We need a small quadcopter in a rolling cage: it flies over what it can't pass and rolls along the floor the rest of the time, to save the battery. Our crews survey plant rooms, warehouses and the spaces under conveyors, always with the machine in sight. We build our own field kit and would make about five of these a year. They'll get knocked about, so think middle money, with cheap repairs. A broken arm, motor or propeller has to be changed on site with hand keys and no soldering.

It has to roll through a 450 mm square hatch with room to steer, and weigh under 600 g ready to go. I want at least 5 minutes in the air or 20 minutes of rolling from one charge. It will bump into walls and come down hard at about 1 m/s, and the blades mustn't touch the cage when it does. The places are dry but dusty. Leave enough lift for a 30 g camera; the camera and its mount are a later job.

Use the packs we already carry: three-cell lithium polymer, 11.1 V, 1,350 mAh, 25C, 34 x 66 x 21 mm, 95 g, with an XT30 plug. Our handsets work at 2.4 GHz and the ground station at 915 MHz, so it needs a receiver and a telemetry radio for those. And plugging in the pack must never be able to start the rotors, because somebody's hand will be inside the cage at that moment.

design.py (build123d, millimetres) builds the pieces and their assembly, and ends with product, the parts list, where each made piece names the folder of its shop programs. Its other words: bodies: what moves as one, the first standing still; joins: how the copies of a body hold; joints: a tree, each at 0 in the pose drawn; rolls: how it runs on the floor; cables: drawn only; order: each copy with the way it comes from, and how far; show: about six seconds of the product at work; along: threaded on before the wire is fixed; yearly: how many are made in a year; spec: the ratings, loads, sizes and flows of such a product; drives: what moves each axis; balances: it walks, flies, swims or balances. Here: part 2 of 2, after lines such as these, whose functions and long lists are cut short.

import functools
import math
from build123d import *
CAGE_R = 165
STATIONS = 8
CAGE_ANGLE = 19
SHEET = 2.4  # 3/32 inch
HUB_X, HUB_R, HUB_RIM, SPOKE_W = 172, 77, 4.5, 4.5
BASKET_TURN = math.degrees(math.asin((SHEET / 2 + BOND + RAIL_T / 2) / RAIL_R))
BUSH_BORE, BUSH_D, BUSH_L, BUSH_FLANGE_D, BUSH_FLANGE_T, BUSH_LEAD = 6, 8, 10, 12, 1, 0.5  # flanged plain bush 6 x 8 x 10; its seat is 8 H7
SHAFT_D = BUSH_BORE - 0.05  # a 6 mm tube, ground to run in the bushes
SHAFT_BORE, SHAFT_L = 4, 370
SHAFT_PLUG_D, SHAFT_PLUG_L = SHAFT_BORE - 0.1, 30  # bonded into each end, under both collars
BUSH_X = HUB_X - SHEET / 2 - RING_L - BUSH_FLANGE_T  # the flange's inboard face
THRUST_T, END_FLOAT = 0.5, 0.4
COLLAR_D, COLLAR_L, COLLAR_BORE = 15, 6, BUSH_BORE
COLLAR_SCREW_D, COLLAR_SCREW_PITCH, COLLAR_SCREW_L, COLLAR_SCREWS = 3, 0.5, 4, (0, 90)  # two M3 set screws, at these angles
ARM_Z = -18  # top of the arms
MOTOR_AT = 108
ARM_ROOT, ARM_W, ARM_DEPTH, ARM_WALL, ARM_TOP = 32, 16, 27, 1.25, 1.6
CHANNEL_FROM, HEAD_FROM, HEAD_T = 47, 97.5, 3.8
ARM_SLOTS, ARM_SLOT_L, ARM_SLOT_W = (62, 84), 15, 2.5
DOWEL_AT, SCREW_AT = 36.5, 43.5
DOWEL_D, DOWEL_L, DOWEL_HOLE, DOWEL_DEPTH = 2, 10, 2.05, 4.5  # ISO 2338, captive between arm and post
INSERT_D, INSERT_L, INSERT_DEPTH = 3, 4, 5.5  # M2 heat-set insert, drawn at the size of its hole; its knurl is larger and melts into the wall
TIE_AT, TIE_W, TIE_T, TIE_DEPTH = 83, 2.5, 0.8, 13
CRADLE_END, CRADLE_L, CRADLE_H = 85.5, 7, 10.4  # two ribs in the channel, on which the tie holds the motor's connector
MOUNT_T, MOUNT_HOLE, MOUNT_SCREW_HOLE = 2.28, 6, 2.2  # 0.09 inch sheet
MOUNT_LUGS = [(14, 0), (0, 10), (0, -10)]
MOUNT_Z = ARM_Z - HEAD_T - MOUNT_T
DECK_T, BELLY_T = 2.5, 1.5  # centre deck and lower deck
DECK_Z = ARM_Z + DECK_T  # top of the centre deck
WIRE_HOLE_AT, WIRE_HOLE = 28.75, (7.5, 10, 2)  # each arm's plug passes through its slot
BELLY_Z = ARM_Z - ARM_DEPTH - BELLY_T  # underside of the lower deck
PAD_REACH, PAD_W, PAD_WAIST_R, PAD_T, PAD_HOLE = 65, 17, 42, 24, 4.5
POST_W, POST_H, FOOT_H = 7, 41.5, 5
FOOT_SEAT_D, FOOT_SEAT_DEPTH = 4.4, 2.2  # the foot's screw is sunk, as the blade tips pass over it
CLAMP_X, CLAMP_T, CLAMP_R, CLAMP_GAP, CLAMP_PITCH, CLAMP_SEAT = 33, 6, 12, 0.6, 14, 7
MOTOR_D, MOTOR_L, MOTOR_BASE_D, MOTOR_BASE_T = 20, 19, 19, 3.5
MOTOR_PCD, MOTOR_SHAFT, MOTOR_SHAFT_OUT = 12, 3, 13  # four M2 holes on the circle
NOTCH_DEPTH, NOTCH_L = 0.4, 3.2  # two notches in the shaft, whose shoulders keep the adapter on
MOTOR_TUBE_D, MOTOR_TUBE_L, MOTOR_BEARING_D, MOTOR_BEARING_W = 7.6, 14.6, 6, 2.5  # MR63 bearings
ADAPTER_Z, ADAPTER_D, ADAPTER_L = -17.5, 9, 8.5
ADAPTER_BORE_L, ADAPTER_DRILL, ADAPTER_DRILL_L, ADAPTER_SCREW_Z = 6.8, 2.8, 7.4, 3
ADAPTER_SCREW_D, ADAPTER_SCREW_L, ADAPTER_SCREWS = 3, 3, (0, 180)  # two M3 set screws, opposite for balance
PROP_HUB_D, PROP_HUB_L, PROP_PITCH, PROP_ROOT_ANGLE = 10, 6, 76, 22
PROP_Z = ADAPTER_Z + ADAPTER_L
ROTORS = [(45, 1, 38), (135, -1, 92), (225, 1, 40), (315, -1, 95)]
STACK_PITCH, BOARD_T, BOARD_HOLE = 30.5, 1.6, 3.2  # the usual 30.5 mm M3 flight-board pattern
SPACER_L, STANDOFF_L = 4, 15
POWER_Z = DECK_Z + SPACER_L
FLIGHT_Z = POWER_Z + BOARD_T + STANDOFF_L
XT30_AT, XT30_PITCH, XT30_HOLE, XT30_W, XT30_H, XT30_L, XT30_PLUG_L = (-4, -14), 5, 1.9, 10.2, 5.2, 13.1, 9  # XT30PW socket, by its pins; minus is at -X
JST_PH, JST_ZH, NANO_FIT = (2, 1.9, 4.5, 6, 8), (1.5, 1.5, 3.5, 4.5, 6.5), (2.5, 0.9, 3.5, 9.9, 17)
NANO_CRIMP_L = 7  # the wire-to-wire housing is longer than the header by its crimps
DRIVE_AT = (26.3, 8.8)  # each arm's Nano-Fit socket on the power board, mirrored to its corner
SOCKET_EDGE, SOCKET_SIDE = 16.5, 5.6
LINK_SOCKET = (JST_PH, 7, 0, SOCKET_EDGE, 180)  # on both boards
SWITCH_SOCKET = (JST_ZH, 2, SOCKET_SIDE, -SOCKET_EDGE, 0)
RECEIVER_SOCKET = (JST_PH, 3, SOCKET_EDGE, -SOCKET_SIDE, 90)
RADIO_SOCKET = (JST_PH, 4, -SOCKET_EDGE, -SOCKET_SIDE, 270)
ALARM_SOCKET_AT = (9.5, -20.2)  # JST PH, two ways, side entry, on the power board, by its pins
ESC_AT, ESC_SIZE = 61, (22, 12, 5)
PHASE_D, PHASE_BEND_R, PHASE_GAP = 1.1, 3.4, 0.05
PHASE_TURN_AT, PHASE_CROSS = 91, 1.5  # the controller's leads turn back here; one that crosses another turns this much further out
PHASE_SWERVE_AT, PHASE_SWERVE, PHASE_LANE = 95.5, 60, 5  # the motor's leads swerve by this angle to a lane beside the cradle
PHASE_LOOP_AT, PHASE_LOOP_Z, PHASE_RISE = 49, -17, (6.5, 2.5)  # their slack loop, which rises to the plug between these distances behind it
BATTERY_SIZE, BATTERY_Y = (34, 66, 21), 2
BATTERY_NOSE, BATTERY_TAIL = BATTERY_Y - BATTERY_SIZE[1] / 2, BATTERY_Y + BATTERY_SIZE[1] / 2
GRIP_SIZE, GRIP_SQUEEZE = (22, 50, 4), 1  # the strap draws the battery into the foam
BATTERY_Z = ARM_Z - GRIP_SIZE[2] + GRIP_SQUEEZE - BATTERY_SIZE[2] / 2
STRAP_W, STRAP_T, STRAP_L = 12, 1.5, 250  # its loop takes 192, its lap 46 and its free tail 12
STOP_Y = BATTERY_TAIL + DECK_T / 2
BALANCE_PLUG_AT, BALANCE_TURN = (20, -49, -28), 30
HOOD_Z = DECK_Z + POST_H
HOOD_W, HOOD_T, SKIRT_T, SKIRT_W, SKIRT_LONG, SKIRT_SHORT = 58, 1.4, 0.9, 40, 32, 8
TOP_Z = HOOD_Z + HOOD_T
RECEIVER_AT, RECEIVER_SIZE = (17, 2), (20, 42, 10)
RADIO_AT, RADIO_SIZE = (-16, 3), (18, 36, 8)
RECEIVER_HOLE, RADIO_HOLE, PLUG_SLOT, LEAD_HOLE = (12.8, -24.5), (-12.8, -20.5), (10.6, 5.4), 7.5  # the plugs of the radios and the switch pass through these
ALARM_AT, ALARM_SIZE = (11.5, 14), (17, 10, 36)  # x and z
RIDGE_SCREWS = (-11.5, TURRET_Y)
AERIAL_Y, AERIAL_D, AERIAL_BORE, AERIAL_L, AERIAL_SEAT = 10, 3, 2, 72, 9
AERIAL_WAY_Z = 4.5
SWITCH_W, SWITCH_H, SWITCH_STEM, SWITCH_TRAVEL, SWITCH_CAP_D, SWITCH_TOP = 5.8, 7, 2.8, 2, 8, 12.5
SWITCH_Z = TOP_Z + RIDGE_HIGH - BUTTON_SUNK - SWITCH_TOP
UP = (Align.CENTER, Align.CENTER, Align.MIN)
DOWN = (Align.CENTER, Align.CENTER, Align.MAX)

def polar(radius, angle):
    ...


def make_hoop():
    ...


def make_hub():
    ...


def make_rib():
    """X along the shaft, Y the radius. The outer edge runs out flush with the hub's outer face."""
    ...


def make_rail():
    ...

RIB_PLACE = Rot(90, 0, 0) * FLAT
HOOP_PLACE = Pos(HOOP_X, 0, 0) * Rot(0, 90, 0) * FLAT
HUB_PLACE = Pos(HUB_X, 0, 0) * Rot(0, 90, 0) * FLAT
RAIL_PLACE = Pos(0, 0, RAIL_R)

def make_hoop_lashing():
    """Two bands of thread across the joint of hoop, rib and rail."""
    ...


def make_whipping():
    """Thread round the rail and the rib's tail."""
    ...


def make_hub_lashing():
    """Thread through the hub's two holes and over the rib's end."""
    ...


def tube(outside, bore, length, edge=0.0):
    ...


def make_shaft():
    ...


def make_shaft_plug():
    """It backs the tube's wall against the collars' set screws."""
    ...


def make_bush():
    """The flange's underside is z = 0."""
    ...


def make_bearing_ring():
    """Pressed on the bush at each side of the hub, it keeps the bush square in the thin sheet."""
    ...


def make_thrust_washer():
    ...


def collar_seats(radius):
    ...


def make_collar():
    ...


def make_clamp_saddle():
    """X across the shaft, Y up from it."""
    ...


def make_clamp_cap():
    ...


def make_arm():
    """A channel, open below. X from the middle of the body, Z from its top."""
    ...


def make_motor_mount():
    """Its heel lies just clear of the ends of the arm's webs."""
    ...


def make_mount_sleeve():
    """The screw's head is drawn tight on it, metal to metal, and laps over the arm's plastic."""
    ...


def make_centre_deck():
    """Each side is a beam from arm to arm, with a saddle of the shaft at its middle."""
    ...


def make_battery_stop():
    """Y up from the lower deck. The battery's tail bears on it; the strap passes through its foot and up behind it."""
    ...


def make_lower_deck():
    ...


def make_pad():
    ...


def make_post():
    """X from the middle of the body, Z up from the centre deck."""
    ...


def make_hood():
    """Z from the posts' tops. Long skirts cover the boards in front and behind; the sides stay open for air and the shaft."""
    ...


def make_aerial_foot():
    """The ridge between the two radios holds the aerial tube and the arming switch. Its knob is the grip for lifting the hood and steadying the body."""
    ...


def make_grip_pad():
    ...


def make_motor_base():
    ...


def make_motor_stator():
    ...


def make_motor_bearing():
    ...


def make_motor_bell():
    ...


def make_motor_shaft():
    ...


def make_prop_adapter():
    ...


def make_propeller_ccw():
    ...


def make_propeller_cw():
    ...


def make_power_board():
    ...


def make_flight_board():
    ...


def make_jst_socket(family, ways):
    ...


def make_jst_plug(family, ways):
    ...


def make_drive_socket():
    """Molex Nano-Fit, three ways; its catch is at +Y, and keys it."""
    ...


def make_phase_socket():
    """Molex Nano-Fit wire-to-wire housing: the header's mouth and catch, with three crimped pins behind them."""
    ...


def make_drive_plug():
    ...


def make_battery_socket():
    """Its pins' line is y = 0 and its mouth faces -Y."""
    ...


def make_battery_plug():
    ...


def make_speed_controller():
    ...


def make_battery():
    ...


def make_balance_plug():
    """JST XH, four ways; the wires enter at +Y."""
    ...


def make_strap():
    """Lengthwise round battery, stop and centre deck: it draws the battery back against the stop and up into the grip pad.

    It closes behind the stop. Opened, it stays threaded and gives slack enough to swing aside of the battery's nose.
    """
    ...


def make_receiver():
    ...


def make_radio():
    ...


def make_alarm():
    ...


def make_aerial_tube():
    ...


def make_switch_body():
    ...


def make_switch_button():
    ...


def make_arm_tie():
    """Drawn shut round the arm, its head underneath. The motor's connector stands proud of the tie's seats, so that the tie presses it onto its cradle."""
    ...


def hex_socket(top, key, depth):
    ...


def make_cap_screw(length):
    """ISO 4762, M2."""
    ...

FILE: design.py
def make_button_screw(length):
    """ISO 7380, M3."""
    with BuildPart() as screw:
        with BuildSketch(Plane.XZ):
            with BuildLine():
                Polyline((1.3, 1.65), (0, 1.65), (0, -length), (1.2, -length), (1.5, 0.3 - length), (1.5, 0), (2.85, 0), (2.85, 0.3))
                RadiusArc((2.85, 0.3), (1.3, 1.65), -3)
            make_face()
        revolve(axis=Axis.Z)
        add(hex_socket(1.65, 2, 1.1), mode=Mode.SUBTRACT)
    return screw.part


def make_set_screw(d, length, key):
    """ISO 4026."""
    with BuildPart() as screw:
        Cylinder(d / 2, length, align=DOWN)
        chamfer(screw.edges().sort_by(Axis.Z)[0], 0.12 * d)
        add(hex_socket(0, key, 0.4 * d), mode=Mode.SUBTRACT)
    return screw.part


def make_lock_nut():
    """ISO 7040, M5."""
    d, flats, body, height = 5, 8, 4.7, 6.2
    with BuildPart() as nut:
        with BuildSketch():
            RegularPolygon(flats / 2, 6, major_radius=False)
        extrude(amount=body)
        Cylinder(0.47 * flats, height, align=UP)
        fillet(nut.edges().sort_by(Axis.Z)[-1], 0.1 * d)
        Cylinder(d / 2, height, align=UP, mode=Mode.SUBTRACT)
    return nut.part


def make_standoff():
    with BuildPart() as standoff:
        with BuildSketch():
            RegularPolygon(5.5 / 2, 6, major_radius=False)
            Circle(3 / 2, mode=Mode.SUBTRACT)
        extrude(amount=STANDOFF_L)
    return standoff.part


def make_spacer():
    return tube(6, 3.2, SPACER_L)


def make_insert():
    with BuildPart() as insert:
        Cylinder(INSERT_D / 2, INSERT_L, align=DOWN)
        Cylinder(2 / 2, INSERT_L, align=DOWN, mode=Mode.SUBTRACT)
    return insert.part


def make_dowel():
    with BuildPart() as dowel:
        Cylinder(DOWEL_D / 2, DOWEL_L, align=UP)
        chamfer(dowel.edges().filter_by(GeomType.CIRCLE), 0.2)
    return dowel.part


# ---------------------------------------------------------------- places

BODY = Pos(0, 0, CAGE_R)
FLIP = Rot(180, 0, 0)
ALONG_X = Rot(0, 90, 0)
ENDS = [BODY, BODY * Rot(0, 0, 180)]
CAGE = BODY * Rot(CAGE_ANGLE, 0, 0)
BASKETS = [CAGE * Rot(0, 0, turn) * Rot(BASKET_TURN, 0, 0) for turn in (0, 180)]
STEP = 360 / STATIONS
RAILS = [CAGE * Rot(k * STEP, 0, 0) for k in range(STATIONS)]
RIBS = [basket * Rot(way * k * STEP, 0, 0) for basket, way in zip(BASKETS, (1, -1)) for k in range(STATIONS)]
ARMS = [BODY * Rot(0, 0, heading) for heading, _, _ in ROTORS]
MOTORS = [arm * Pos(MOTOR_AT, 0, 0) for arm in ARMS]
SPUN = [motor * Rot(0, 0, blade - heading) for motor, (heading, _, blade) in zip(MOTORS, ROTORS)]
WASHER_XS = (BUSH_X - END_FLOAT / 2 - THRUST_T, BUSH_X + BUSH_L + END_FLOAT / 2)
COLLAR_XS = (WASHER_XS[0] - COLLAR_L, WASHER_XS[1] + THRUST_T)
COLLARS = [end * Pos(x + COLLAR_L, 0, 0) * Rot(0, -90, 0) for end in ENDS for x in COLLAR_XS]
COLLAR_GRUBS = [c * seat for c in COLLARS for seat in collar_seats(SHAFT_D / 2 + COLLAR_SCREW_L)]
STACK = [BODY * Pos(x * STACK_PITCH / 2, y * STACK_PITCH / 2) for x in (1, -1) for y in (1, -1)]
CLAMPS = [end * Pos(CLAMP_X - CLAMP_T / 2, 0, 0) * Plane.YZ.location for end in ENDS]
CLAMP_BOLTS = [end * Pos(CLAMP_X, side * CLAMP_PITCH / 2) for end in ENDS for side in (1, -1)]
POWER_TOP, FLIGHT_TOP = POWER_Z + BOARD_T, FLIGHT_Z + BOARD_T
CORNERS = [tuple(math.copysign(1, v) for v in polar(1, heading)) for heading, _, _ in ROTORS]
DRIVES = [BODY * Pos(sx * DRIVE_AT[0], sy * DRIVE_AT[1], POWER_TOP) * Rot(0, 0, 90 * sx) for sx, sy in CORNERS]
PHASE_Z = -CRADLE_H - NANO_FIT[2] / 2  # from the arm's top; the connector's mouth faces the body, and its latch faces down
PHASES = [arm * Plane((CRADLE_END - NANO_CRIMP_L, 0, ARM_Z + PHASE_Z), x_dir=(0, 1, 0), z_dir=(-1, 0, 0)).location for arm in ARMS]
ALARM_SOCKET = BODY * Pos(*ALARM_SOCKET_AT, POWER_TOP + JST_PH[2] / 2) * Rot(90, 0, 0)
XT30 = BODY * Pos(*XT30_AT, POWER_TOP)
BALANCE = Pos(BALANCE_PLUG_AT) * Rot(0, 0, BALANCE_TURN)
SWITCH = BODY * Pos(0, 0, SWITCH_Z)
ADAPTER_GRUBS = [s * Rot(0, 0, turn) * Pos(MOTOR_SHAFT / 2 - NOTCH_DEPTH + ADAPTER_SCREW_L, 0, ADAPTER_Z + ADAPTER_SCREW_Z) * ALONG_X for s in SPUN for turn in ADAPTER_SCREWS]


def seated(socket, z=FLIGHT_TOP):
    _, _, x, y, turn = socket
    return BODY * Pos(x, y, z) * Rot(0, 0, turn)


if __name__ == "__main__":
    hoop, hub, rib, rail = make_hoop(), make_hub(), make_rib(), make_rail()
    hoop_lashing, hub_lashing, whipping = make_hoop_lashing(), make_hub_lashing(), make_whipping()
    bush, ring, thrust_washer, collar = make_bush(), make_bearing_ring(), make_thrust_washer(), make_collar()
    saddle, cap, arm, mount, post = make_clamp_saddle(), make_clamp_cap(), make_arm(), make_motor_mount(), make_post()
    motor_base, stator, motor_bearing, bell, motor_shaft = make_motor_base(), make_motor_stator(), make_motor_bearing(), make_motor_bell(), make_motor_shaft()
    adapter, ccw, cw, controller, tie = make_prop_adapter(), make_propeller_ccw(), make_propeller_cw(), make_speed_controller(), make_arm_tie()
    m2x5, m2x6, m2x8, m2x10, m2x12 = (make_cap_screw(length) for length in (5, 6, 8, 10, 12))
    m3x8, m3x14 = make_button_screw(8), make_button_screw(14)
    adapter_screw, collar_screw = make_set_screw(ADAPTER_SCREW_D, ADAPTER_SCREW_L, 1.5), make_set_screw(COLLAR_SCREW_D, COLLAR_SCREW_L, 1.5)
    nut, insert, dowel = make_lock_nut(), make_insert(), make_dowel()
    spacer, standoff, sleeve, shaft_plug = make_spacer(), make_standoff(), make_mount_sleeve(), make_shaft_plug()
    drive_socket, drive_plug, link_socket, link_plug = make_drive_socket(), make_drive_plug(), make_jst_socket(*LINK_SOCKET[:2]), make_jst_plug(*LINK_SOCKET[:2])
    phase_socket = make_phase_socket()
    assembly = Compound(children=[
        BODY * Pos(0, 0, ARM_Z) * make_centre_deck(),  # Centre deck-1
        BODY * Pos(0, 0, BELLY_Z) * make_lower_deck(),  # Lower deck-1
        BODY * Pos(0, 0, BELLY_Z - PAD_T) * make_pad(),  # Pad-1
        *[a * Pos(0, 0, ARM_Z) * arm for a in ARMS],  # Arm
        *[a * Pos(DOWEL_AT, 0, ARM_Z - DOWEL_DEPTH) * dowel for a in ARMS],  # Dowel
        *[a * Pos(0, 0, DECK_Z) * post for a in ARMS],  # Post
        *[a * Pos(SCREW_AT, 0, ARM_Z) * insert for a in ARMS],  # Insert
        *[a * Pos(x, 0, ARM_Z - ARM_DEPTH) * FLIP * insert for a in ARMS for x in (DOWEL_AT, SCREW_AT)],  # Insert
        *[a * Pos(DOWEL_AT, 0, HOOD_Z) * insert for a in ARMS],  # Insert
        *[BODY * Pos(0, y, TOP_Z) * FLIP * insert for y in RIDGE_SCREWS],  # Insert
        *[a * Pos(SCREW_AT, 0, DECK_Z + FOOT_H - FOOT_SEAT_DEPTH) * m2x10 for a in ARMS],  # Post screw
        *[a * Pos(x, 0, BELLY_Z) * FLIP * m2x5 for a in ARMS for x in (DOWEL_AT, SCREW_AT)],  # Deck screw
        *[a * Pos(ESC_AT, 0, ARM_Z - ARM_TOP - ESC_SIZE[2]) * controller for a in ARMS],  # Speed controller
        *[a * Pos(TIE_AT, 0, ARM_Z) * tie for a in ARMS],  # Arm tie
        *[m * Pos(0, 0, MOUNT_Z) * mount for m in MOTORS],  # Motor mount
        *[m * Pos(*lug, ARM_Z - HEAD_T) * sleeve for m in MOTORS for lug in MOUNT_LUGS],  # Mount sleeve
        *[m * Pos(*lug, ARM_Z) * m2x6 for m in MOTORS for lug in MOUNT_LUGS],  # Mount screw
        *[m * Pos(*polar(MOTOR_PCD / 2, 45 + 90 * k), MOUNT_Z + MOUNT_T) * m2x5 for m in MOTORS for k in range(4)],  # Motor screw
        *[m * Pos(0, 0, MOUNT_Z) * motor_base for m in MOTORS],  # Motor base
        *[m * Pos(0, 0, MOUNT_Z) * stator for m in MOTORS],  # Motor stator
        *[m * Pos(0, 0, MOUNT_Z - z) * motor_bearing for m in MOTORS for z in (MOTOR_BEARING_W, MOTOR_TUBE_L)],  # Motor bearing
        *[s * Pos(0, 0, MOUNT_Z) * bell for s in SPUN],  # Motor bell
        *[s * Pos(0, 0, MOUNT_Z) * motor_shaft for s in SPUN],  # Motor shaft
        *[s * Pos(0, 0, ADAPTER_Z) * adapter for s in SPUN],  # Prop adapter
        *[g * adapter_screw for g in ADAPTER_GRUBS],  # Adapter screw
        *[s * Pos(0, 0, PROP_Z) * ccw for s in SPUN[0::2]],  # Propeller CCW
        *[s * Pos(0, 0, PROP_Z) * cw for s in SPUN[1::2]],  # Propeller CW
        *[s * Pos(0, 0, PROP_Z + PROP_HUB_L) * nut for s in SPUN],  # Prop nut
        BODY * Pos(-SHAFT_L / 2, 0, 0) * ALONG_X * make_shaft(),  # Shaft-1
        *[end * Pos(SHAFT_L / 2 - SHAFT_PLUG_L, 0, 0) * ALONG_X * shaft_plug for end in ENDS],  # Shaft plug
        *[c * saddle for c in CLAMPS],  # Clamp saddle
        *[c * cap for c in CLAMPS],  # Clamp cap
        *[b * Pos(0, 0, CLAMP_SEAT) * m2x12 for b in CLAMP_BOLTS],  # Clamp screw
        *[b * Pos(0, 0, ARM_Z) * FLIP * m2x8 for b in CLAMP_BOLTS],  # Saddle screw
        *[c * collar for c in COLLARS],  # Collar
        *[g * collar_screw for g in COLLAR_GRUBS],  # Collar screw
        *[end * Pos(x, 0, 0) * ALONG_X * thrust_washer for end in ENDS for x in WASHER_XS],  # Thrust washer
        *[b * HUB_PLACE * hub for b in BASKETS],  # Hub
        *[b * HOOP_PLACE * hoop for b in BASKETS],  # Hoop
        *[b * Pos(BUSH_X + BUSH_FLANGE_T, 0, 0) * Rot(0, -90, 0) * bush for b in BASKETS],  # Bush
        *[b * Pos(x, 0, 0) * ALONG_X * ring for b in BASKETS for x in (BUSH_X + BUSH_FLANGE_T, HUB_X + SHEET / 2)],  # Bearing ring
        *[r * RIB_PLACE * rib for r in RIBS],  # Rib
        *[r * RAIL_PLACE * rail for r in RAILS],  # Rail
        *[r * hoop_lashing for r in RIBS],  # Hoop lashing
        *[r * hub_lashing for r in RIBS],  # Hub lashing
        *[r * whipping for r in RIBS],  # Whipping
        *[s * Pos(0, 0, ARM_Z) * FLIP * m3x14 for s in STACK],  # Stack screw
        *[s * Pos(0, 0, DECK_Z) * spacer for s in STACK],  # Spacer
        BODY * Pos(0, 0, POWER_Z) * make_power_board(),  # Power board-1
        XT30 * make_battery_socket(),  # Battery socket-1
        *[s * Pos(0, 0, POWER_TOP) * standoff for s in STACK],  # Standoff
        BODY * Pos(0, 0, FLIGHT_Z) * make_flight_board(),  # Flight board-1
        *[s * Pos(0, 0, FLIGHT_TOP) * m3x8 for s in STACK],  # Board screw
        *[d * drive_socket for d in DRIVES],  # Drive socket
        *[p * phase_socket for p in PHASES],  # Phase socket
        *[d * drive_plug for d in DRIVES + PHASES],  # Drive plug
        *[seated(LINK_SOCKET, z) * link_socket for z in (POWER_TOP, FLIGHT_TOP)],  # Link socket
        *[seated(LINK_SOCKET, z) * link_plug for z in (POWER_TOP, FLIGHT_TOP)],  # Link plug
        seated(RECEIVER_SOCKET) * make_jst_socket(*RECEIVER_SOCKET[:2]),  # Signal socket-1
        seated(RECEIVER_SOCKET) * make_jst_plug(*RECEIVER_SOCKET[:2]),  # Signal plug-1
        seated(RADIO_SOCKET) * make_jst_socket(*RADIO_SOCKET[:2]),  # Radio socket-1
        seated(RADIO_SOCKET) * make_jst_plug(*RADIO_SOCKET[:2]),  # Radio plug-1
        seated(SWITCH_SOCKET) * make_jst_socket(*SWITCH_SOCKET[:2]),  # Switch socket-1
        seated(SWITCH_SOCKET) * make_jst_plug(*SWITCH_SOCKET[:2]),  # Switch plug-1
        ALARM_SOCKET * make_jst_socket(JST_PH, 2),  # Alarm socket-1
        ALARM_SOCKET * make_jst_plug(JST_PH, 2),  # Alarm plug-1
        BODY * Pos(0, 0, HOOD_Z) * make_hood(),  # Hood-1
        *[a * Pos(DOWEL_AT, 0, TOP_Z) * m2x5 for a in ARMS],  # Hood screw
        BODY * Pos(0, 0, TOP_Z) * make_aerial_foot(),  # Aerial foot-1
        *[BODY * Pos(0, y, HOOD_Z) * FLIP * m2x5 for y in RIDGE_SCREWS],  # Foot screw
        BODY * Pos(0, AERIAL_Y, TOP_Z + AERIAL_SEAT) * make_aerial_tube(),  # Aerial tube-1
        SWITCH * make_switch_body(),  # Arming switch-1
        SWITCH * make_switch_button(),  # Arming button-1
        BODY * Pos(*RECEIVER_AT, TOP_Z) * make_receiver(),  # Receiver-1
        BODY * Pos(*RADIO_AT, TOP_Z) * make_radio(),  # Telemetry radio-1
        BODY * Pos(ALARM_AT[0], -(HOOD_W + ALARM_SIZE[1]) / 2, ALARM_AT[1] - ALARM_SIZE[2] / 2) * make_alarm(),  # Voltage alarm-1
        BODY * Pos(0, 0, ARM_Z - GRIP_SIZE[2]) * make_grip_pad(),  # Grip pad-1
        BODY * Pos(0, BATTERY_Y, BATTERY_Z - BATTERY_SIZE[2] / 2) * make_battery(),  # Battery-1
        XT30 * make_battery_plug(),  # Battery plug-1
        BODY * BALANCE * make_balance_plug(),  # Balance plug-1
        BODY * Pos(0, STOP_Y + DECK_T / 2, ARM_Z - ARM_DEPTH) * Rot(90, 0, 0) * make_battery_stop(),  # Battery stop-1
        BODY * make_strap(),  # Battery strap-1
    ])


# ---------------------------------------------------------------- wiring

def lead(d, colour, place, stations):
    """A lead on the frame through stations of point and direction."""
    rounded = lambda v: [round(c, 3) for c in v]
    placed = lambda p: (place * Pos(p)).position
    return {"d": d, "finish": f"{colour} plastic", "through": [["frame", rounded(placed(p)), rounded((placed(w) - place.position).normalized())] for p, w in stations]}


def cable(d, colour, place, start, points, end):
    """A lead that curves through the points, leaving along start and arriving along end."""
    at = [Vector(p) for p in points]
    along_arc = lambda a, b, c: (b - a) / (b - a).length ** 2 + (c - b) / (c - b).length ** 2
    return lead(d, colour, place, zip(at, [start, *map(along_arc, at, at[1:], at[2:]), end]))


def bent(d, colour, place, corners, radius):
    """A lead of straight runs, bent at each corner to the radius."""
    at = [Vector(p) for p in corners]
    ways = [(b - a).normalized() for a, b in zip(at, at[1:])]
    stations = [(at[0], ways[0])]
    for corner, before, after in zip(at[1:], ways, ways[1:]):
        reach = radius * math.tan(math.radians(before.get_angle(after)) / 2)
        stations += [(corner - before * reach, before), (corner + after * reach, after)]
    stations.append((at[-1], ways[-1]))
    return lead(d, colour, place, [a for a, b in zip(stations, stations[1:]) if (b[0] - a[0]).length > 0.2] + stations[-1:])


RISE, FALL = (0, 0, 1), (0, 0, -1)
LOOP_Z = HOOD_Z - 4.7  # the service loops lie here, under the hood's roof


def drive_leads(heading, sx, sy):
    """Supply and throttle from one arm's plug, down through the deck and the arm's root to its speed controller."""
    arm, pitch, mated = BODY * Rot(0, 0, heading), NANO_FIT[0], NANO_FIT[4]
    in_arm = lambda x, y, z: tuple((Rot(0, 0, -heading) * Pos(sx * x, sy * y, z)).position)
    leads = []
    for lane, (x, y) in zip((1, 0, -1), ((22.4, 19.9), (24.7, 18.2), (26.4, 16.7))):
        pin, top, side = (DRIVE_AT[0], DRIVE_AT[1] + lane * pitch), POWER_TOP + mated, 1.8 * lane * sx * sy
        crown = top + 6.3 - 1.8 * lane
        above = [in_arm(*p) for p in ((*pin, top), (*pin, crown), (x, y, crown), (x, y, 0))]
        below = [(WIRE_HOLE_AT, side, POWER_Z), (WIRE_HOLE_AT, side, -29), (42, side, -29), (ESC_AT - ESC_SIZE[0] / 2, side, ARM_Z - ARM_TOP - 3.7)]
        leads.append(bent(1.3, {1: "black", 0: "red", -1: "brown"}[lane * sx * sy], arm, above + below, 4.4))
    return leads


def phase_leads(heading, hand):
    """The controller's three leads, 30 long, end in the socket, and the motor's, 74 long with a slack loop, in the plug.

    All four motors are crimped alike and, joined colour to colour, turn anticlockwise. For a clockwise rotor, red and black change places in the controller's socket.
    """
    arm, pitch, close = BODY * Rot(0, 0, heading) * Pos(0, 0, ARM_Z), NANO_FIT[0], PHASE_D + PHASE_GAP
    controller_end, controller_z = ESC_AT + ESC_SIZE[0] / 2, -ARM_TOP - ESC_SIZE[2] / 2
    plug_end, motor_z = CRADLE_END - NANO_CRIMP_L - NANO_FIT[4], MOUNT_Z - ARM_Z - 1.6
    past_ribs, swerve = ARM_SLOT_W / 2 + ARM_WALL + close / 2, math.radians(PHASE_SWERVE)
    lanes = {"red": -1, "black": 0, "yellow": 1}
    pins = lanes if hand > 0 else {**lanes, "red": lanes["black"], "black": lanes["red"]}
    leads = []
    for colour, lane in lanes.items():
        turn, pin = PHASE_TURN_AT + PHASE_CROSS * (pins[colour] < lane), pins[colour] * pitch
        run = [(controller_end, lane * past_ribs, controller_z), (CRADLE_END + 0.5, lane * past_ribs, controller_z), (turn, lane * pitch, controller_z), (turn, pin, PHASE_Z), (CRADLE_END, pin, PHASE_Z)]
        leads.append(bent(PHASE_D, colour, arm, run, PHASE_BEND_R))
    for colour, lane in lanes.items():
        y, pin, loop = lane * close, lane * pitch, PHASE_LOOP_AT - lane * PHASE_D / 2
        x, beside = PHASE_SWERVE_AT + y * math.tan(swerve / 2), PHASE_LANE + y
        run = [(MOTOR_AT - MOTOR_BASE_D / 2 + 0.1, y, motor_z), (x, y, motor_z), (x - PHASE_LANE / math.tan(swerve), beside, motor_z), (loop, beside, motor_z),
               (loop, pin, PHASE_LOOP_Z), (plug_end - PHASE_RISE[0], pin, PHASE_LOOP_Z), (plug_end - PHASE_RISE[1], pin, PHASE_Z), (plug_end, pin, PHASE_Z)]
        leads.append(bent(PHASE_D, colour, arm, run, PHASE_BEND_R))
    return leads


def battery_leads():
    """The balance lead is too short for its plug to reach a blade."""
    plug_y, plug_z = XT30_AT[1] - XT30_L - XT30_PLUG_L, POWER_TOP + XT30_H / 2
    runs = [("black", -1, [(-8.5, BATTERY_NOSE, -30), (-8.3, -43, -26.5), (-7.7, -47, -17), (-7, -43.5, -9.8)]),
            ("red", 1, [(-13, BATTERY_NOSE, -37), (-15, -42, -36), (-11, -51, -27), (-3.5, -48, -13)])]
    leads = [cable(2.5, colour, BODY, (0, -1, 0), [*run, (XT30_AT[0] + side * XT30_PITCH / 2, plug_y, plug_z)], (0, 1, 0)) for colour, side, run in runs]
    for k, colour in enumerate(("black", "purple", "black", "red")):
        entry = tuple((BALANCE * Pos(2.5 * (k - 1.5), 3.75, 0)).position)
        leads.append(cable(1, colour, BODY, (0, -1, 0), [(7 + 1.2 * k, BATTERY_NOSE, BATTERY_Z), entry], (*polar(1, BALANCE_TURN - 90), 0)))
    return leads


def board_leads():
    """The link between the two boards, and the alarm's lead, which is plugged from outside once the hood is on."""
    pitch, _, width, _, mated = JST_PH
    low, high, out = POWER_TOP + mated, FLIGHT_TOP + mated, SOCKET_EDGE + 9
    leads = []
    for k, colour in enumerate(("red", "black", "yellow", "brown", "brown", "brown", "brown")):
        x = pitch * (3 - k)
        leads.append(bent(1, colour, BODY, [(x, SOCKET_EDGE, low), (x, SOCKET_EDGE, low + 4), (x, out, low + 4), (x, out, high + 4), (x, SOCKET_EDGE, high + 4), (x, SOCKET_EDGE, high)], 4))
    alarm_y, alarm_z, level = -(HOOD_W + ALARM_SIZE[1]) / 2, ALARM_AT[1] - ALARM_SIZE[2] / 2, POWER_TOP + width / 2
    for colour, side in (("red", -1), ("black", 1)):
        x, y = ALARM_SOCKET_AT[0] + side * pitch / 2, ALARM_SOCKET_AT[1] - mated
        run = [(x, y, level), (x, y - 2.6, level), (x, y - 2.6, level - 7.5), (x, y - 8.4, level - 7.5), (x, y - 8.4, alarm_z)]
        leads.append(bent(0.7, colour, BODY, run, 2.6))
    return leads


def hood_leads():
    """Each has a service loop, 75 mm or more under the roof: it is plugged with the hood held 50 mm up."""
    leads = []
    for (x, y), size, (hx, hy), (family, _, px, py, _), colour in ((RECEIVER_AT, RECEIVER_SIZE, RECEIVER_HOLE, RECEIVER_SOCKET, "black"), (RADIO_AT, RADIO_SIZE, RADIO_HOLE, RADIO_SOCKET, "yellow")):
        back, level = hx + math.copysign(9.4, x), TOP_Z + 3.5
        loop = [(hx, hy - 0.5), (hx, 19), (back, 19), (back, 4), (px, py)]
        run = [(hx, y - size[1] / 2, level), (hx, hy - 0.5, level), *((*p, LOOP_Z) for p in loop), (px, py, FLIGHT_TOP + family[4])]
        leads.append(bent(1.4, colour, BODY, run, 4.6))
    family, _, px, py, _ = SWITCH_SOCKET
    for side, colour in ((-1, "red"), (1, "black")):
        pin, socket_pin = (side - 1, -2.1), (px + side * family[0] / 2, py)
        loop = [pin, (pin[0], -13), (-9, -13), (-9, 12), (socket_pin[0], 12), socket_pin]
        run = [(*pin, SWITCH_Z - 3.5), *((*p, LOOP_Z + 0.6 * side) for p in loop), (*socket_pin, FLIGHT_TOP + family[4])]
        leads.append(bent(0.9, colour, BODY, run, 3.3))
    return leads


def aerials():
    """The long one is the telemetry radio's 915 MHz whip; the two short ones are the 2.4 GHz receiver's, spread apart."""
    way, mouth = TOP_Z + AERIAL_WAY_Z, TOP_Z + AERIAL_SEAT + AERIAL_L
    runs = [(RADIO_AT[0] + RADIO_SIZE[0] / 2, (-0.45, 0), [(1.5, 10, 124), (5, 17, 140)]),
            (RECEIVER_AT[0] - RECEIVER_SIZE[0] / 2, (0.45, 0.4), [(1.5, 15, 116.5), (4, 31, 120)]),
            (RECEIVER_AT[0] - RECEIVER_SIZE[0] / 2, (0.45, -0.4), [(-2, 8.5, 117), (-12, 9, 129)])]
    leads = []
    for x, (dx, dy), free in runs:
        run = [(x, AERIAL_Y + dy, way - 1), (4 * dx, AERIAL_Y + dy, way - 0.4), (dx, AERIAL_Y + dy, way + 2.5), (dx, AERIAL_Y + dy, way + 10), (dx, AERIAL_Y + dy, mouth - 5), (dx, AERIAL_Y + dy, mouth), *free]
        leads.append(cable(0.6, "grey", BODY, (-math.copysign(1, x), 0, 0), run, tuple(Vector(free[1]) - Vector(free[0]))))
    return leads


def wiring():
    drives = [wire for (heading, _, _), corner in zip(ROTORS, CORNERS) for wire in drive_leads(heading, *corner)]
    phases = [wire for heading, hand, _ in ROTORS for wire in phase_leads(heading, hand)]
    return [*drives, *phases, *battery_leads(), *board_leads(), *hood_leads(), *aerials()]


# ---------------------------------------------------------------- the product

def copies(name, *numbers):
    return [f"{name}-{n}" for n in numbers]


def each(name, count):
    return copies(name, *range(1, count + 1))


def share(name, k, count, first=0):
    """The k-th of several equal sets of copies."""
    return copies(name, *range(first + k * count + 1, first + (k + 1) * count + 1))


def heading_of(place, way):
    return [round(c, 4) for c in (place * Pos(way)).position - place.position]


def put(names, way=None, travel=20):
    names = [names] if isinstance(names, str) else names
    return {"put": names, "from": list(way), "travel": travel} if way else {"put": names}


def wind(names, how="wound"):
    return {"put": names, "in_place": how}


def propeller_of(k):
    return f"Propeller {'CW' if k % 2 else 'CCW'}-{k // 2 + 1}"


def motor_of(k):
    return [f"Motor {part}-{k + 1}" for part in ("base", "stator", "bell", "shaft")] + share("Motor bearing", k, 2)

def arm_steps(k):
    n = k + 1
    drive = {"group": f"drive {n}", "steps": [put(motor_of(k)), put(f"Motor mount-{n}", RISE), put(share("Motor screw", k, 4), RISE)]}
    # The connector is mated while it hangs out of the channel on its leads, and is then swung up onto its cradle
    connector = {"group": f"connector {n}", "steps": [put(f"Phase socket-{n}"), put(f"Drive plug-{4 + n}", heading_of(PHASES[k], RISE), 10)]}
    swing = {"at": list((ARMS[k] * Pos(CRADLE_END, 0, ARM_Z - CRADLE_H)).position), "axis": heading_of(ARMS[k], (0, -1, 0)), "angle": 80}
    steps = [put(f"Arm-{n}"), put(f"Insert-{n}", RISE), put(share("Insert", k, 2, 4), FALL), put(f"Dowel-{n}", RISE), put(share("Mount sleeve", k, 3), RISE),
             put(f"Speed controller-{n}", FALL, 30), put(f"@drive {n}", FALL, 30), put(share("Mount screw", k, 3), RISE),
             {**put(f"@connector {n}", FALL, 6), "turn": swing}, wind([f"Arm tie-{n}"], "tied"),
             put(f"Prop adapter-{n}", RISE), *(put(f"Adapter screw-{j + 1}", heading_of(ADAPTER_GRUBS[j], RISE)) for j in (2 * k, 2 * k + 1))]
    post = {"group": f"post {n}", "steps": [put(f"Post-{n}"), put(f"Insert-{12 + n}", RISE)]}
    return [drive, connector, {"group": f"arm {n}", "steps": steps}, put(f"@arm {n}", FALL, 40), put(f"Drive plug-{n}", RISE, 30),
            post, put(f"@post {n}", RISE, 40), put(f"Post screw-{n}", RISE, 50)]


def collar_steps(k, out, travel):
    screws = [put(f"Collar screw-{j + 1}", heading_of(COLLAR_GRUBS[j], RISE)) for j in (2 * k, 2 * k + 1)]
    return [put(f"Collar-{k + 1}", out, travel), *screws]


def basket_steps(k):
    n, out, first = k + 1, (1 - 2 * k, 0, 0), k * STATIONS
    ribs = [put(f"Rib-{first + j + 1}", heading_of(RIBS[first + j], RISE), 30) for j in range(STATIONS)]
    bearing = {"group": f"hub {n}", "steps": [put(f"Bush-{n}"), put(f"Bearing ring-{2 * k + 1}", out), put(f"Hub-{n}", out), put(f"Bearing ring-{2 * n}", out)]}
    steps = [put(f"Hoop-{n}"), ribs[0], put(f"@hub {n}", heading_of(RIBS[first], FALL), 30), *ribs[1:], wind(share("Hub lashing", k, STATIONS))]
    return [*collar_steps(2 * k, out, 40), put(f"Thrust washer-{2 * k + 1}", out, 30),
            bearing, {"group": f"basket {n}", "steps": steps}, put(f"@basket {n}", out, 120),
            put(f"Thrust washer-{2 * n}", out), *collar_steps(2 * k + 1, out, 20)]


def revs(count):
    return {f"rotor {k + 1}": hand * 360 * count for k, (_, hand, _) in enumerate(ROTORS)}


def made(folder, material, finish, **more):
    return {"folder": folder, "material": material, "finish": finish, **more}


def bought(name, material, finish, grams, **more):
    return {"bought": name, "material": material, "finish": finish, "grams": grams, **more}


def thread(male, d, pitch, start, end):
    return {"male": male, "d": d, "pitch": pitch, "from": list(start), "to": list(end)}


MOTOR_NAME = "brushless outrunner motor 1607, 1800 KV, 0.45 ohm, 11.1 V, 6 A peak, notched shaft 3 out of the base"
BATTERY_NAME = "lithium polymer battery 3S 11.1 V 1350 mAh 25C with XT30 plug and balance lead"
SWITCH_NAME = "latching push switch 5.8 x 5.8, 30 V 0.1 A, with round cap 8"
THREAD_NAME = "aramid thread, wound and soaked in flexible epoxy"
CLEAR, IVORY, BLACK, LASHING = "clear", "#d9d6c4 plastic", "black plastic", "#4a2c20 plastic"
JST_LEADS = [("Link", "PH", 7, ", top entry", 0.26), ("Radio", "PH", 4, ", top entry", 0.15), ("Signal", "PH", 3, ", top entry", 0.12),
             ("Alarm", "PH", 2, ", side entry", 0.09), ("Switch", "ZH", 2, ", top entry", 0.05)]
FLIGHT_SOCKETS = ["Link socket-2", "Signal socket-1", "Radio socket-1", "Switch socket-1"]
POWER_SOCKETS = ["Battery socket-1", "Link socket-1", "Alarm socket-1", *each("Drive socket", 4)]
RUN = 560
SIDE_RIBS = [(r + 1, r % STATIONS + 1, r // STATIONS + 1) for r in range(2 * STATIONS)]  # rib, its rail, its basket

product = {
    "name": "Hybrid rolling-cage quadrotor",
    "yearly": 5,
    "pieces": {
        "Hub": made("hub", "PC", CLEAR),
        "Hoop": made("hoop", "PC", CLEAR),
        "Rib": made("rib", "PC", CLEAR),
        "Bearing ring": made("bearing_ring", "acetal (POM)", BLACK),
        "Collar": made("collar", "PC", CLEAR, threads=[thread(False, COLLAR_SCREW_D, COLLAR_SCREW_PITCH, a.position, b.position) for a, b in zip(collar_seats(COLLAR_BORE / 2), collar_seats(COLLAR_D / 2))]),
        "Clamp saddle": made("clamp_saddle", "PC", CLEAR),
        "Clamp cap": made("clamp_cap", "PC", CLEAR),
        "Arm": made("arm", "ABS", IVORY),
        "Motor mount": made("motor_mount", "aluminium 6061-T6", "aluminium"),
        "Mount sleeve": made("mount_sleeve", "aluminium 6061-T6", "aluminium"),
        "Prop adapter": made("prop_adapter", "aluminium 6061-T6", "aluminium"),
        "Centre deck": made("centre_deck", "ABS", BLACK),
        "Lower deck": made("lower_deck", "ABS", IVORY),
        "Battery stop": made("battery_stop", "ABS", BLACK),
        "Pad": made("pad", "foam", "#d3c777 foam"),
        "Grip pad": made("grip_pad", "foam", "black foam"),
        "Post": made("post", "ABS", BLACK),
        "Hood": made("hood", "ABS", BLACK),
        "Aerial foot": made("aerial_foot", "ABS", BLACK),
        "Power board": made("power_board", "FR4", BLACK),
        "Flight board": made("flight_board", "FR4", BLACK),
        "Rail": bought("pultruded carbon fibre strip 6 x 1 x 205", "carbon fibre", BLACK, 1.85),
        "Shaft": bought("pultruded carbon fibre tube 6 x 4 x 370, ground to 5.95", "carbon fibre", BLACK, 8.8),
        "Shaft plug": bought("pultruded carbon fibre rod 4 x 30, sanded to 3.9", "carbon fibre", BLACK, 0.55),
        "Hoop lashing": bought(f"{THREAD_NAME}, 400 mm", "aramid thread", LASHING, 0.17),
        "Hub lashing": bought(f"{THREAD_NAME}, 250 mm", "aramid thread", LASHING, 0.11),
        "Whipping": bought(f"{THREAD_NAME}, 120 mm", "aramid thread", "#2b211d plastic", 0.04),
        "Bush": bought("flanged plain bush 6 x 8 x 10, flange 12, plastic", "filled pa6 with solid lubricant", BLACK, 0.41),
        "Thrust washer": bought("ptfe washer 6.2 x 12 x 0.5", "PTFE", "white plastic", 0.09),
        # A motor is bought whole; its five kinds of part share its name.
        "Motor base": bought(MOTOR_NAME, "aluminium 7075", "black anodised", 2.4,
                             threads=[thread(False, 2, 0.4, (*polar(MOTOR_PCD / 2, 45 + 90 * k), 0), (*polar(MOTOR_PCD / 2, 45 + 90 * k), -MOTOR_BASE_T)) for k in range(4)]),
        "Motor stator": bought(MOTOR_NAME, "copper on silicon steel", "copper", 5.4),
        "Motor bearing": bought(MOTOR_NAME, "bearing steel 100Cr6", "steel", 0.27),
        "Motor bell": bought(MOTOR_NAME, "aluminium and steel", "#4a1620 paint", 4.6),
        "Motor shaft": bought(MOTOR_NAME, "hardened shaft steel", "steel", 1.7),
        "Propeller CCW": bought("three-blade propeller 127 x 76 (5 x 3 in), bore 5, anticlockwise", "PA6-GF30", "#232a36 plastic", 2.8),
        "Propeller CW": bought("three-blade propeller 127 x 76 (5 x 3 in), bore 5, clockwise", "PA6-GF30", "#232a36 plastic", 2.8),
        "Speed controller": bought("brushless speed controller 10 A, 2-3S, with low-voltage cut-off, sleeved, with leads", "FR4", "#5a1a1a plastic", 4),
        "Battery": bought(BATTERY_NAME, "lithium polymer", "#1c1d22 plastic", 95),
        # The two plugs hang on the pack's own leads; they hold no cell.
        "Battery plug": bought(BATTERY_NAME, "PA6", "#b89a4a plastic", 1),
        "Balance plug": bought(BATTERY_NAME, "PA6", "white plastic", 0.3),
        "Battery socket": bought("XT30PW-M board socket, 15 A, 30 A peak", "PA6", "#b89a4a plastic", 1.2),
        "Battery strap": bought(f"hook-and-loop strap {STRAP_W} x {STRAP_L}, back to back, {STRAP_T} thick", "fabric", "black fabric", 1.8, flexible=True),
        "Drive socket": bought("Molex Nano-Fit header, 3 ways, 8 A", "PA66", BLACK, 0.45),
        "Phase socket": bought("Molex Nano-Fit wire-to-wire housing with pins, 3 ways, 8 A, crimped", "PA66", BLACK, 0.6),
        "Drive plug": bought("Molex Nano-Fit latching plug, 3 ways, 8 A, crimped", "PA66", BLACK, 0.45),
        **{f"{use} {half}": bought(f"JST {family} {half}, {ways} ways{entry if half == 'socket' else ', crimped'}", "PA66", "white plastic", grams)
           for use, family, ways, entry, grams in JST_LEADS for half in ("socket", "plug")},
        "Receiver": bought("2.4 GHz radio-control receiver, cased, 5 V 40 mA, PPM output with failsafe", "ABS", "#55585e plastic", 7),
        "Telemetry radio": bought("915 MHz serial telemetry radio, sleeved, 5 V 60 mA", "FR4", "#34507a plastic", 5),
        "Voltage alarm": bought("low-voltage alarm for 3S lithium polymer, cased, 11.1 V 20 mA", "ABS", BLACK, 4),
        "Arming switch": bought(SWITCH_NAME, "pa66", BLACK, 0.4),
        "Arming button": bought(SWITCH_NAME, "pom", BLACK, 0.2),
        "Aerial tube": bought("aerial tube 3 x 2 x 72", "PA6", "grey plastic", 0.3),
        "Arm tie": bought("cable tie 2.5 x 100, nylon, 80 N", "pa66", IVORY, 0.2, flexible=True),
        "Spacer": bought("round spacer M3 x 4, bore 3.2, outside 6, nylon", "pa6", BLACK, 0.09),
        "Standoff": bought("hexagon standoff M3 x 15, female-female, 5.5 across flats, nylon", "pa66", BLACK, 0.33, threads=[thread(False, 3, 0.5, (0, 0, 0), (0, 0, STANDOFF_L))]),
        "Insert": {"bought": "INSERT M2x4"},
        "Dowel": {"bought": "ISO2338 2x10"},
        # Screws in metal threads have a nylon locking patch, since liquid threadlocker would craze ABS and polycarbonate; it is not drawn
        "Post screw": {"bought": "ISO4762 M2x10", "finish": "blackened steel"},
        "Mount screw": {"bought": "ISO4762 M2x6", "finish": "stainless steel"},
        **{name: {"bought": "ISO4762 M2x5", "finish": "blackened steel"} for name in ("Deck screw", "Motor screw", "Hood screw", "Foot screw")},
        "Clamp screw": {"bought": "ISO4762 M2x12", "finish": "stainless steel"},
        "Saddle screw": {"bought": "ISO4762 M2x8", "finish": "stainless steel"},
        "Prop nut": {"bought": "ISO7040 M5", "material": "aluminium 7075", "finish": "aluminium"},
        "Stack screw": {"bought": "ISO7380 M3x14", "material": "pa66", "finish": BLACK},
        "Board screw": {"bought": "ISO7380 M3x8", "material": "pa66", "finish": BLACK},
        "Adapter screw": {"bought": "ISO4026 M3x3", "finish": "blackened steel"},
        "Collar screw": {"bought": "ISO4026 M3x4", "finish": "stainless steel"},
    },
    "bodies": {
        "frame": ["Centre deck-1"],
        "cage": [*each("Hub", 2), *each("Hoop", 2), *each("Bush", 2), *each("Bearing ring", 4), *each("Rail", STATIONS),
                 *(copy for name in ("Rib", "Hoop lashing", "Hub lashing", "Whipping") for copy in each(name, 2 * STATIONS))],
        **{f"rotor {k + 1}": [*(f"{name}-{k + 1}" for name in ("Motor bell", "Motor shaft", "Prop adapter", "Prop nut")), *share("Adapter screw", k, 2), propeller_of(k)] for k in range(4)},
        "arming button": ["Arming button-1"],
    },
    "joins": [
        # The bushes are sold oversize for an 8 H7 seat and are drawn as fitted; the collars keep bush and rings captive
        *([f"Bush-{k + 1}", other, "press"] for k in range(2) for other in (f"Hub-{k + 1}", *share("Bearing ring", k, 2))),
        *([f"Clamp cap-{n}", "Shaft-1", "clamp"] for n in (1, 2)),
        *([plug, "Shaft-1", "glue"] for plug in each("Shaft plug", 2)),
        *([sleeve, f"Arm-{k + 1}", "press"] for k in range(4) for sleeve in share("Mount sleeve", k, 3)),
        *([f"Rail-{rail}", f"Rib-{rib}", "glue"] for rib, rail, _ in SIDE_RIBS),
        # Each lashing is many turns of thread soaked in epoxy, which also fills the slots' play, drawn as one solid
        *([f"Hoop lashing-{rib}", other, "tie"] for rib, _, end in SIDE_RIBS for other in (f"Rib-{rib}", f"Hoop-{end}")),
        *([f"Hub lashing-{rib}", other, "tie"] for rib, _, end in SIDE_RIBS for other in (f"Rib-{rib}", f"Hub-{end}")),
        *([f"Whipping-{rib}", other, "tie"] for rib, rail, _ in SIDE_RIBS for other in (f"Rib-{rib}", f"Rail-{rail}")),
        # The inserts are knurled and melted in with a hot tip, not pressed cold
        *([part, f"Arm-{k + 1}", "press"] for k in range(4) for part in (f"Insert-{k + 1}", *share("Insert", k, 2, 4))),
        *([f"Insert-{12 + n}", f"Post-{n}", "press"] for n in (1, 2, 3, 4)),
        *([f"Insert-{n}", "Aerial foot-1", "press"] for n in (17, 18)),
        # Controllers, radios and alarm are stuck on with double-sided tape, and peel off
        *([f"Speed controller-{n}", f"Arm-{n}", "glue"] for n in (1, 2, 3, 4)),
        *([part, "Hood-1", "glue"] for part in ("Receiver-1", "Telemetry radio-1", "Voltage alarm-1")),
        *([f"Arm tie-{n}", f"{part}-{n}", "tie"] for n in (1, 2, 3, 4) for part in ("Arm", "Phase socket")),
        *([socket, "Flight board-1", "solder"] for socket in FLIGHT_SOCKETS),
        *([socket, "Power board-1", "solder"] for socket in POWER_SOCKETS),
        *([plug, socket, "snap"] for plug, socket in zip(each("Drive plug", 8), each("Drive socket", 4) + each("Phase socket", 4))),
        # These plugs hold by their sprung contacts and pull out by hand
        *([socket.replace("socket", "plug"), socket, "press"] for socket in (*FLIGHT_SOCKETS, *POWER_SOCKETS) if "Drive" not in socket),
        ["Aerial tube-1", "Aerial foot-1", "glue"], ["Arming switch-1", "Aerial foot-1", "glue"],
        ["Pad-1", "Lower deck-1", "glue"], ["Grip pad-1", "Centre deck-1", "glue"], ["Battery stop-1", "Centre deck-1", "glue"],
        ["Battery strap-1", "Battery-1", "tie"], ["Battery strap-1", "Centre deck-1", "tie"],  # it closes by hook and loop
    ],
    "joints": [
        # The cage is not driven. Its joint is also the body's pitch, which the rotors set by unequal thrust.
        {"name": "cage", "type": "hinge", "on": "frame", "moves": "cage", "at": [0, 0, CAGE_R], "axis": [1, 0, 0]},
        *({"name": f"rotor {k + 1}", "type": "hinge", "on": "frame", "moves": f"rotor {k + 1}", "at": list(MOTORS[k].position), "axis": [0, 0, 1]} for k in range(4)),
        {"name": "arming switch", "type": "slide", "on": "frame", "moves": "arming button", "at": list(SWITCH.position), "axis": [0, 0, -1], "range": [0, SWITCH_TRAVEL]},
    ],
    # 1800 KV gives 0.0053 N m an ampere: 3.3 A rated and 6 A peak, less 0.4 A of idle current. Each motor is cooled by its propeller's wash.
    # A rotor hovers on 0.012 N m at 11,000 rpm and 2.7 A. The winding itself limits full throttle: on a full pack (12.6 V, 0.05 ohm) it settles
    # at 16,400 rpm, 5.4 A and 2.8 N of thrust, and with 11.1 V at the plug at 15,900 rpm, 5.1 A and 2.6 N.
    "drives": [{"joint": f"rotor {n}", "by": [f"Motor stator-{n}", f"Motor bell-{n}"], "rated": 0.015, "peak": 0.029, "speed": 96000, "brake": False} for n in (1, 2, 3, 4)],
    "rolls": {"along": [0, 1, 0], "wheels": [["cage", "Hoop-1", "Hoop-2"]]},
    "balances": True,
    # 11.1 V: battery, 33 A at most, by two 16 AWG leads and the XT30 plug to the power board and its 30 A main fuse (22 A at full throttle, about 8 A in hover).
    #   Four speed controllers, 10 A each, at J11 to J14, each by one latching 8 A plug with plus, minus (thin-wall 22 AWG) and throttle.
    #   Each drives its motor (5.4 A at full throttle) by three phase wires, through a latching 8 A wire-to-wire connector that is tied into the arm.
    #   Red and black are crossed in the sockets of controllers 2 and 4, so that those rotors turn clockwise; any motor fits any arm.
    #   Low-voltage alarm, 20 mA, at J3 on the board's 1 A branch. The pack has no protection chip: the alarm and the controllers' cut-off guard it against deep discharge.
    # 5 V: the power board's step-down converter, 0.2 A of 2 A, by the seven-way link (J2 to the flight board's J5), with ground, battery sense and the four throttles.
    #   Receiver (40 mA, PPM) at J7; telemetry radio (60 mA, serial) at J8. They work in different bands, and their aerials rise through the tube.
    # 3.3 V: the flight board's regulator, 20 mA, for the processor, the inertial sensor, the arming latch and the throttle gates.
    #   The arming switch at J6, when off, clears the latch and so cuts all four drives, whatever the processor does: it reads the switch only through 100k.
    #   Plugging in the battery clears the latch too.
    #   While the rotors turn, the pilot stops them from the transmitter; loss of signal stops them as well.
    # The motors have no brakes or encoders, and no wire crosses the cage's joint.
    "cables": wiring(),
    # All soldering and crimping is done on the bench. Each plug goes in with its lead; an arm's is first fed through its root and the deck's slot.
    # Each motor's way of turning is tried on a bench supply before the propellers go on.
    # The strap is threaded while the bay is empty, lies slack to one side as the battery slides in, and is then pulled tight.
    "order": [
        put("Centre deck-1"), put("Grip pad-1", FALL), put(each("Stack screw", 4), FALL), put(each("Spacer", 4), RISE),
        {"group": "power board", "steps": [put("Power board-1"), put(POWER_SOCKETS, RISE)]},
        put("@power board", RISE), put(each("Standoff", 4), RISE),
        put(each("Clamp saddle", 2), RISE), put(each("Saddle screw", 4), FALL),
        {"group": "shaft", "steps": [put("Shaft-1"), put("Shaft plug-1", (1, 0, 0), 40), put("Shaft plug-2", (-1, 0, 0), 40)]}, put("@shaft", RISE, 30),
        put(each("Clamp cap", 2), RISE), put(each("Clamp screw", 4), RISE),
        *(step for k in range(4) for step in arm_steps(k)),
        put("Battery stop-1", FALL), put("Lower deck-1", FALL), put(each("Deck screw", 8), FALL), wind(["Battery strap-1"], "threaded"), put("Pad-1", FALL),
        {"group": "flight board", "steps": [put("Flight board-1"), put(FLIGHT_SOCKETS, RISE)]},
        put("Link plug-1", RISE, 40), put("@flight board", RISE, 40), put(each("Board screw", 4), RISE, 40), put("Link plug-2", RISE),
        {"group": "aerial", "steps": [put("Aerial foot-1"), put(copies("Insert", 17, 18), FALL), put("Aerial tube-1", RISE), put(["Arming switch-1", "Arming button-1"], RISE)]},
        {"group": "hood", "steps": [put("Hood-1"), put("@aerial", RISE), put(each("Foot screw", 2), FALL, 40), put(["Receiver-1", "Telemetry radio-1"], RISE, 30), put("Voltage alarm-1", (0, -1, 0))]},
        put(["Signal plug-1", "Radio plug-1", "Switch plug-1"], RISE), put("@hood", RISE, 50), put(each("Hood screw", 4), RISE, 30), put("Alarm plug-1", (0, -1, 0)),
        put([propeller_of(k) for k in range(4)], RISE, 30), put(each("Prop nut", 4), RISE),
        *basket_steps(0), *basket_steps(1),
        *(put(f"Rail-{k + 1}", heading_of(RAILS[k], RISE)) for k in range(STATIONS)),
        wind(each("Whipping", 2 * STATIONS)), wind(each("Hoop lashing", 2 * STATIONS)),
        put(["Battery-1", "Battery plug-1", "Balance plug-1"], (0, -1, 0), 80),
    ],
    "show": [
        {"move": {"arming switch": 1.5}, "seconds": 0.4},
        {"move": revs(2), "seconds": 0.8},
        {"move": {"roll": -RUN, **revs(10)}, "seconds": 2.2},
        {"move": {"roll": 0, **revs(18)}, "seconds": 2.2},
        {"move": revs(20), "seconds": 0.7},
    ],
    "spec": {"size": [SHAFT_L, 2 * CAGE_R, 2 * CAGE_R], "grams": 450, "volts": 11.1},
}
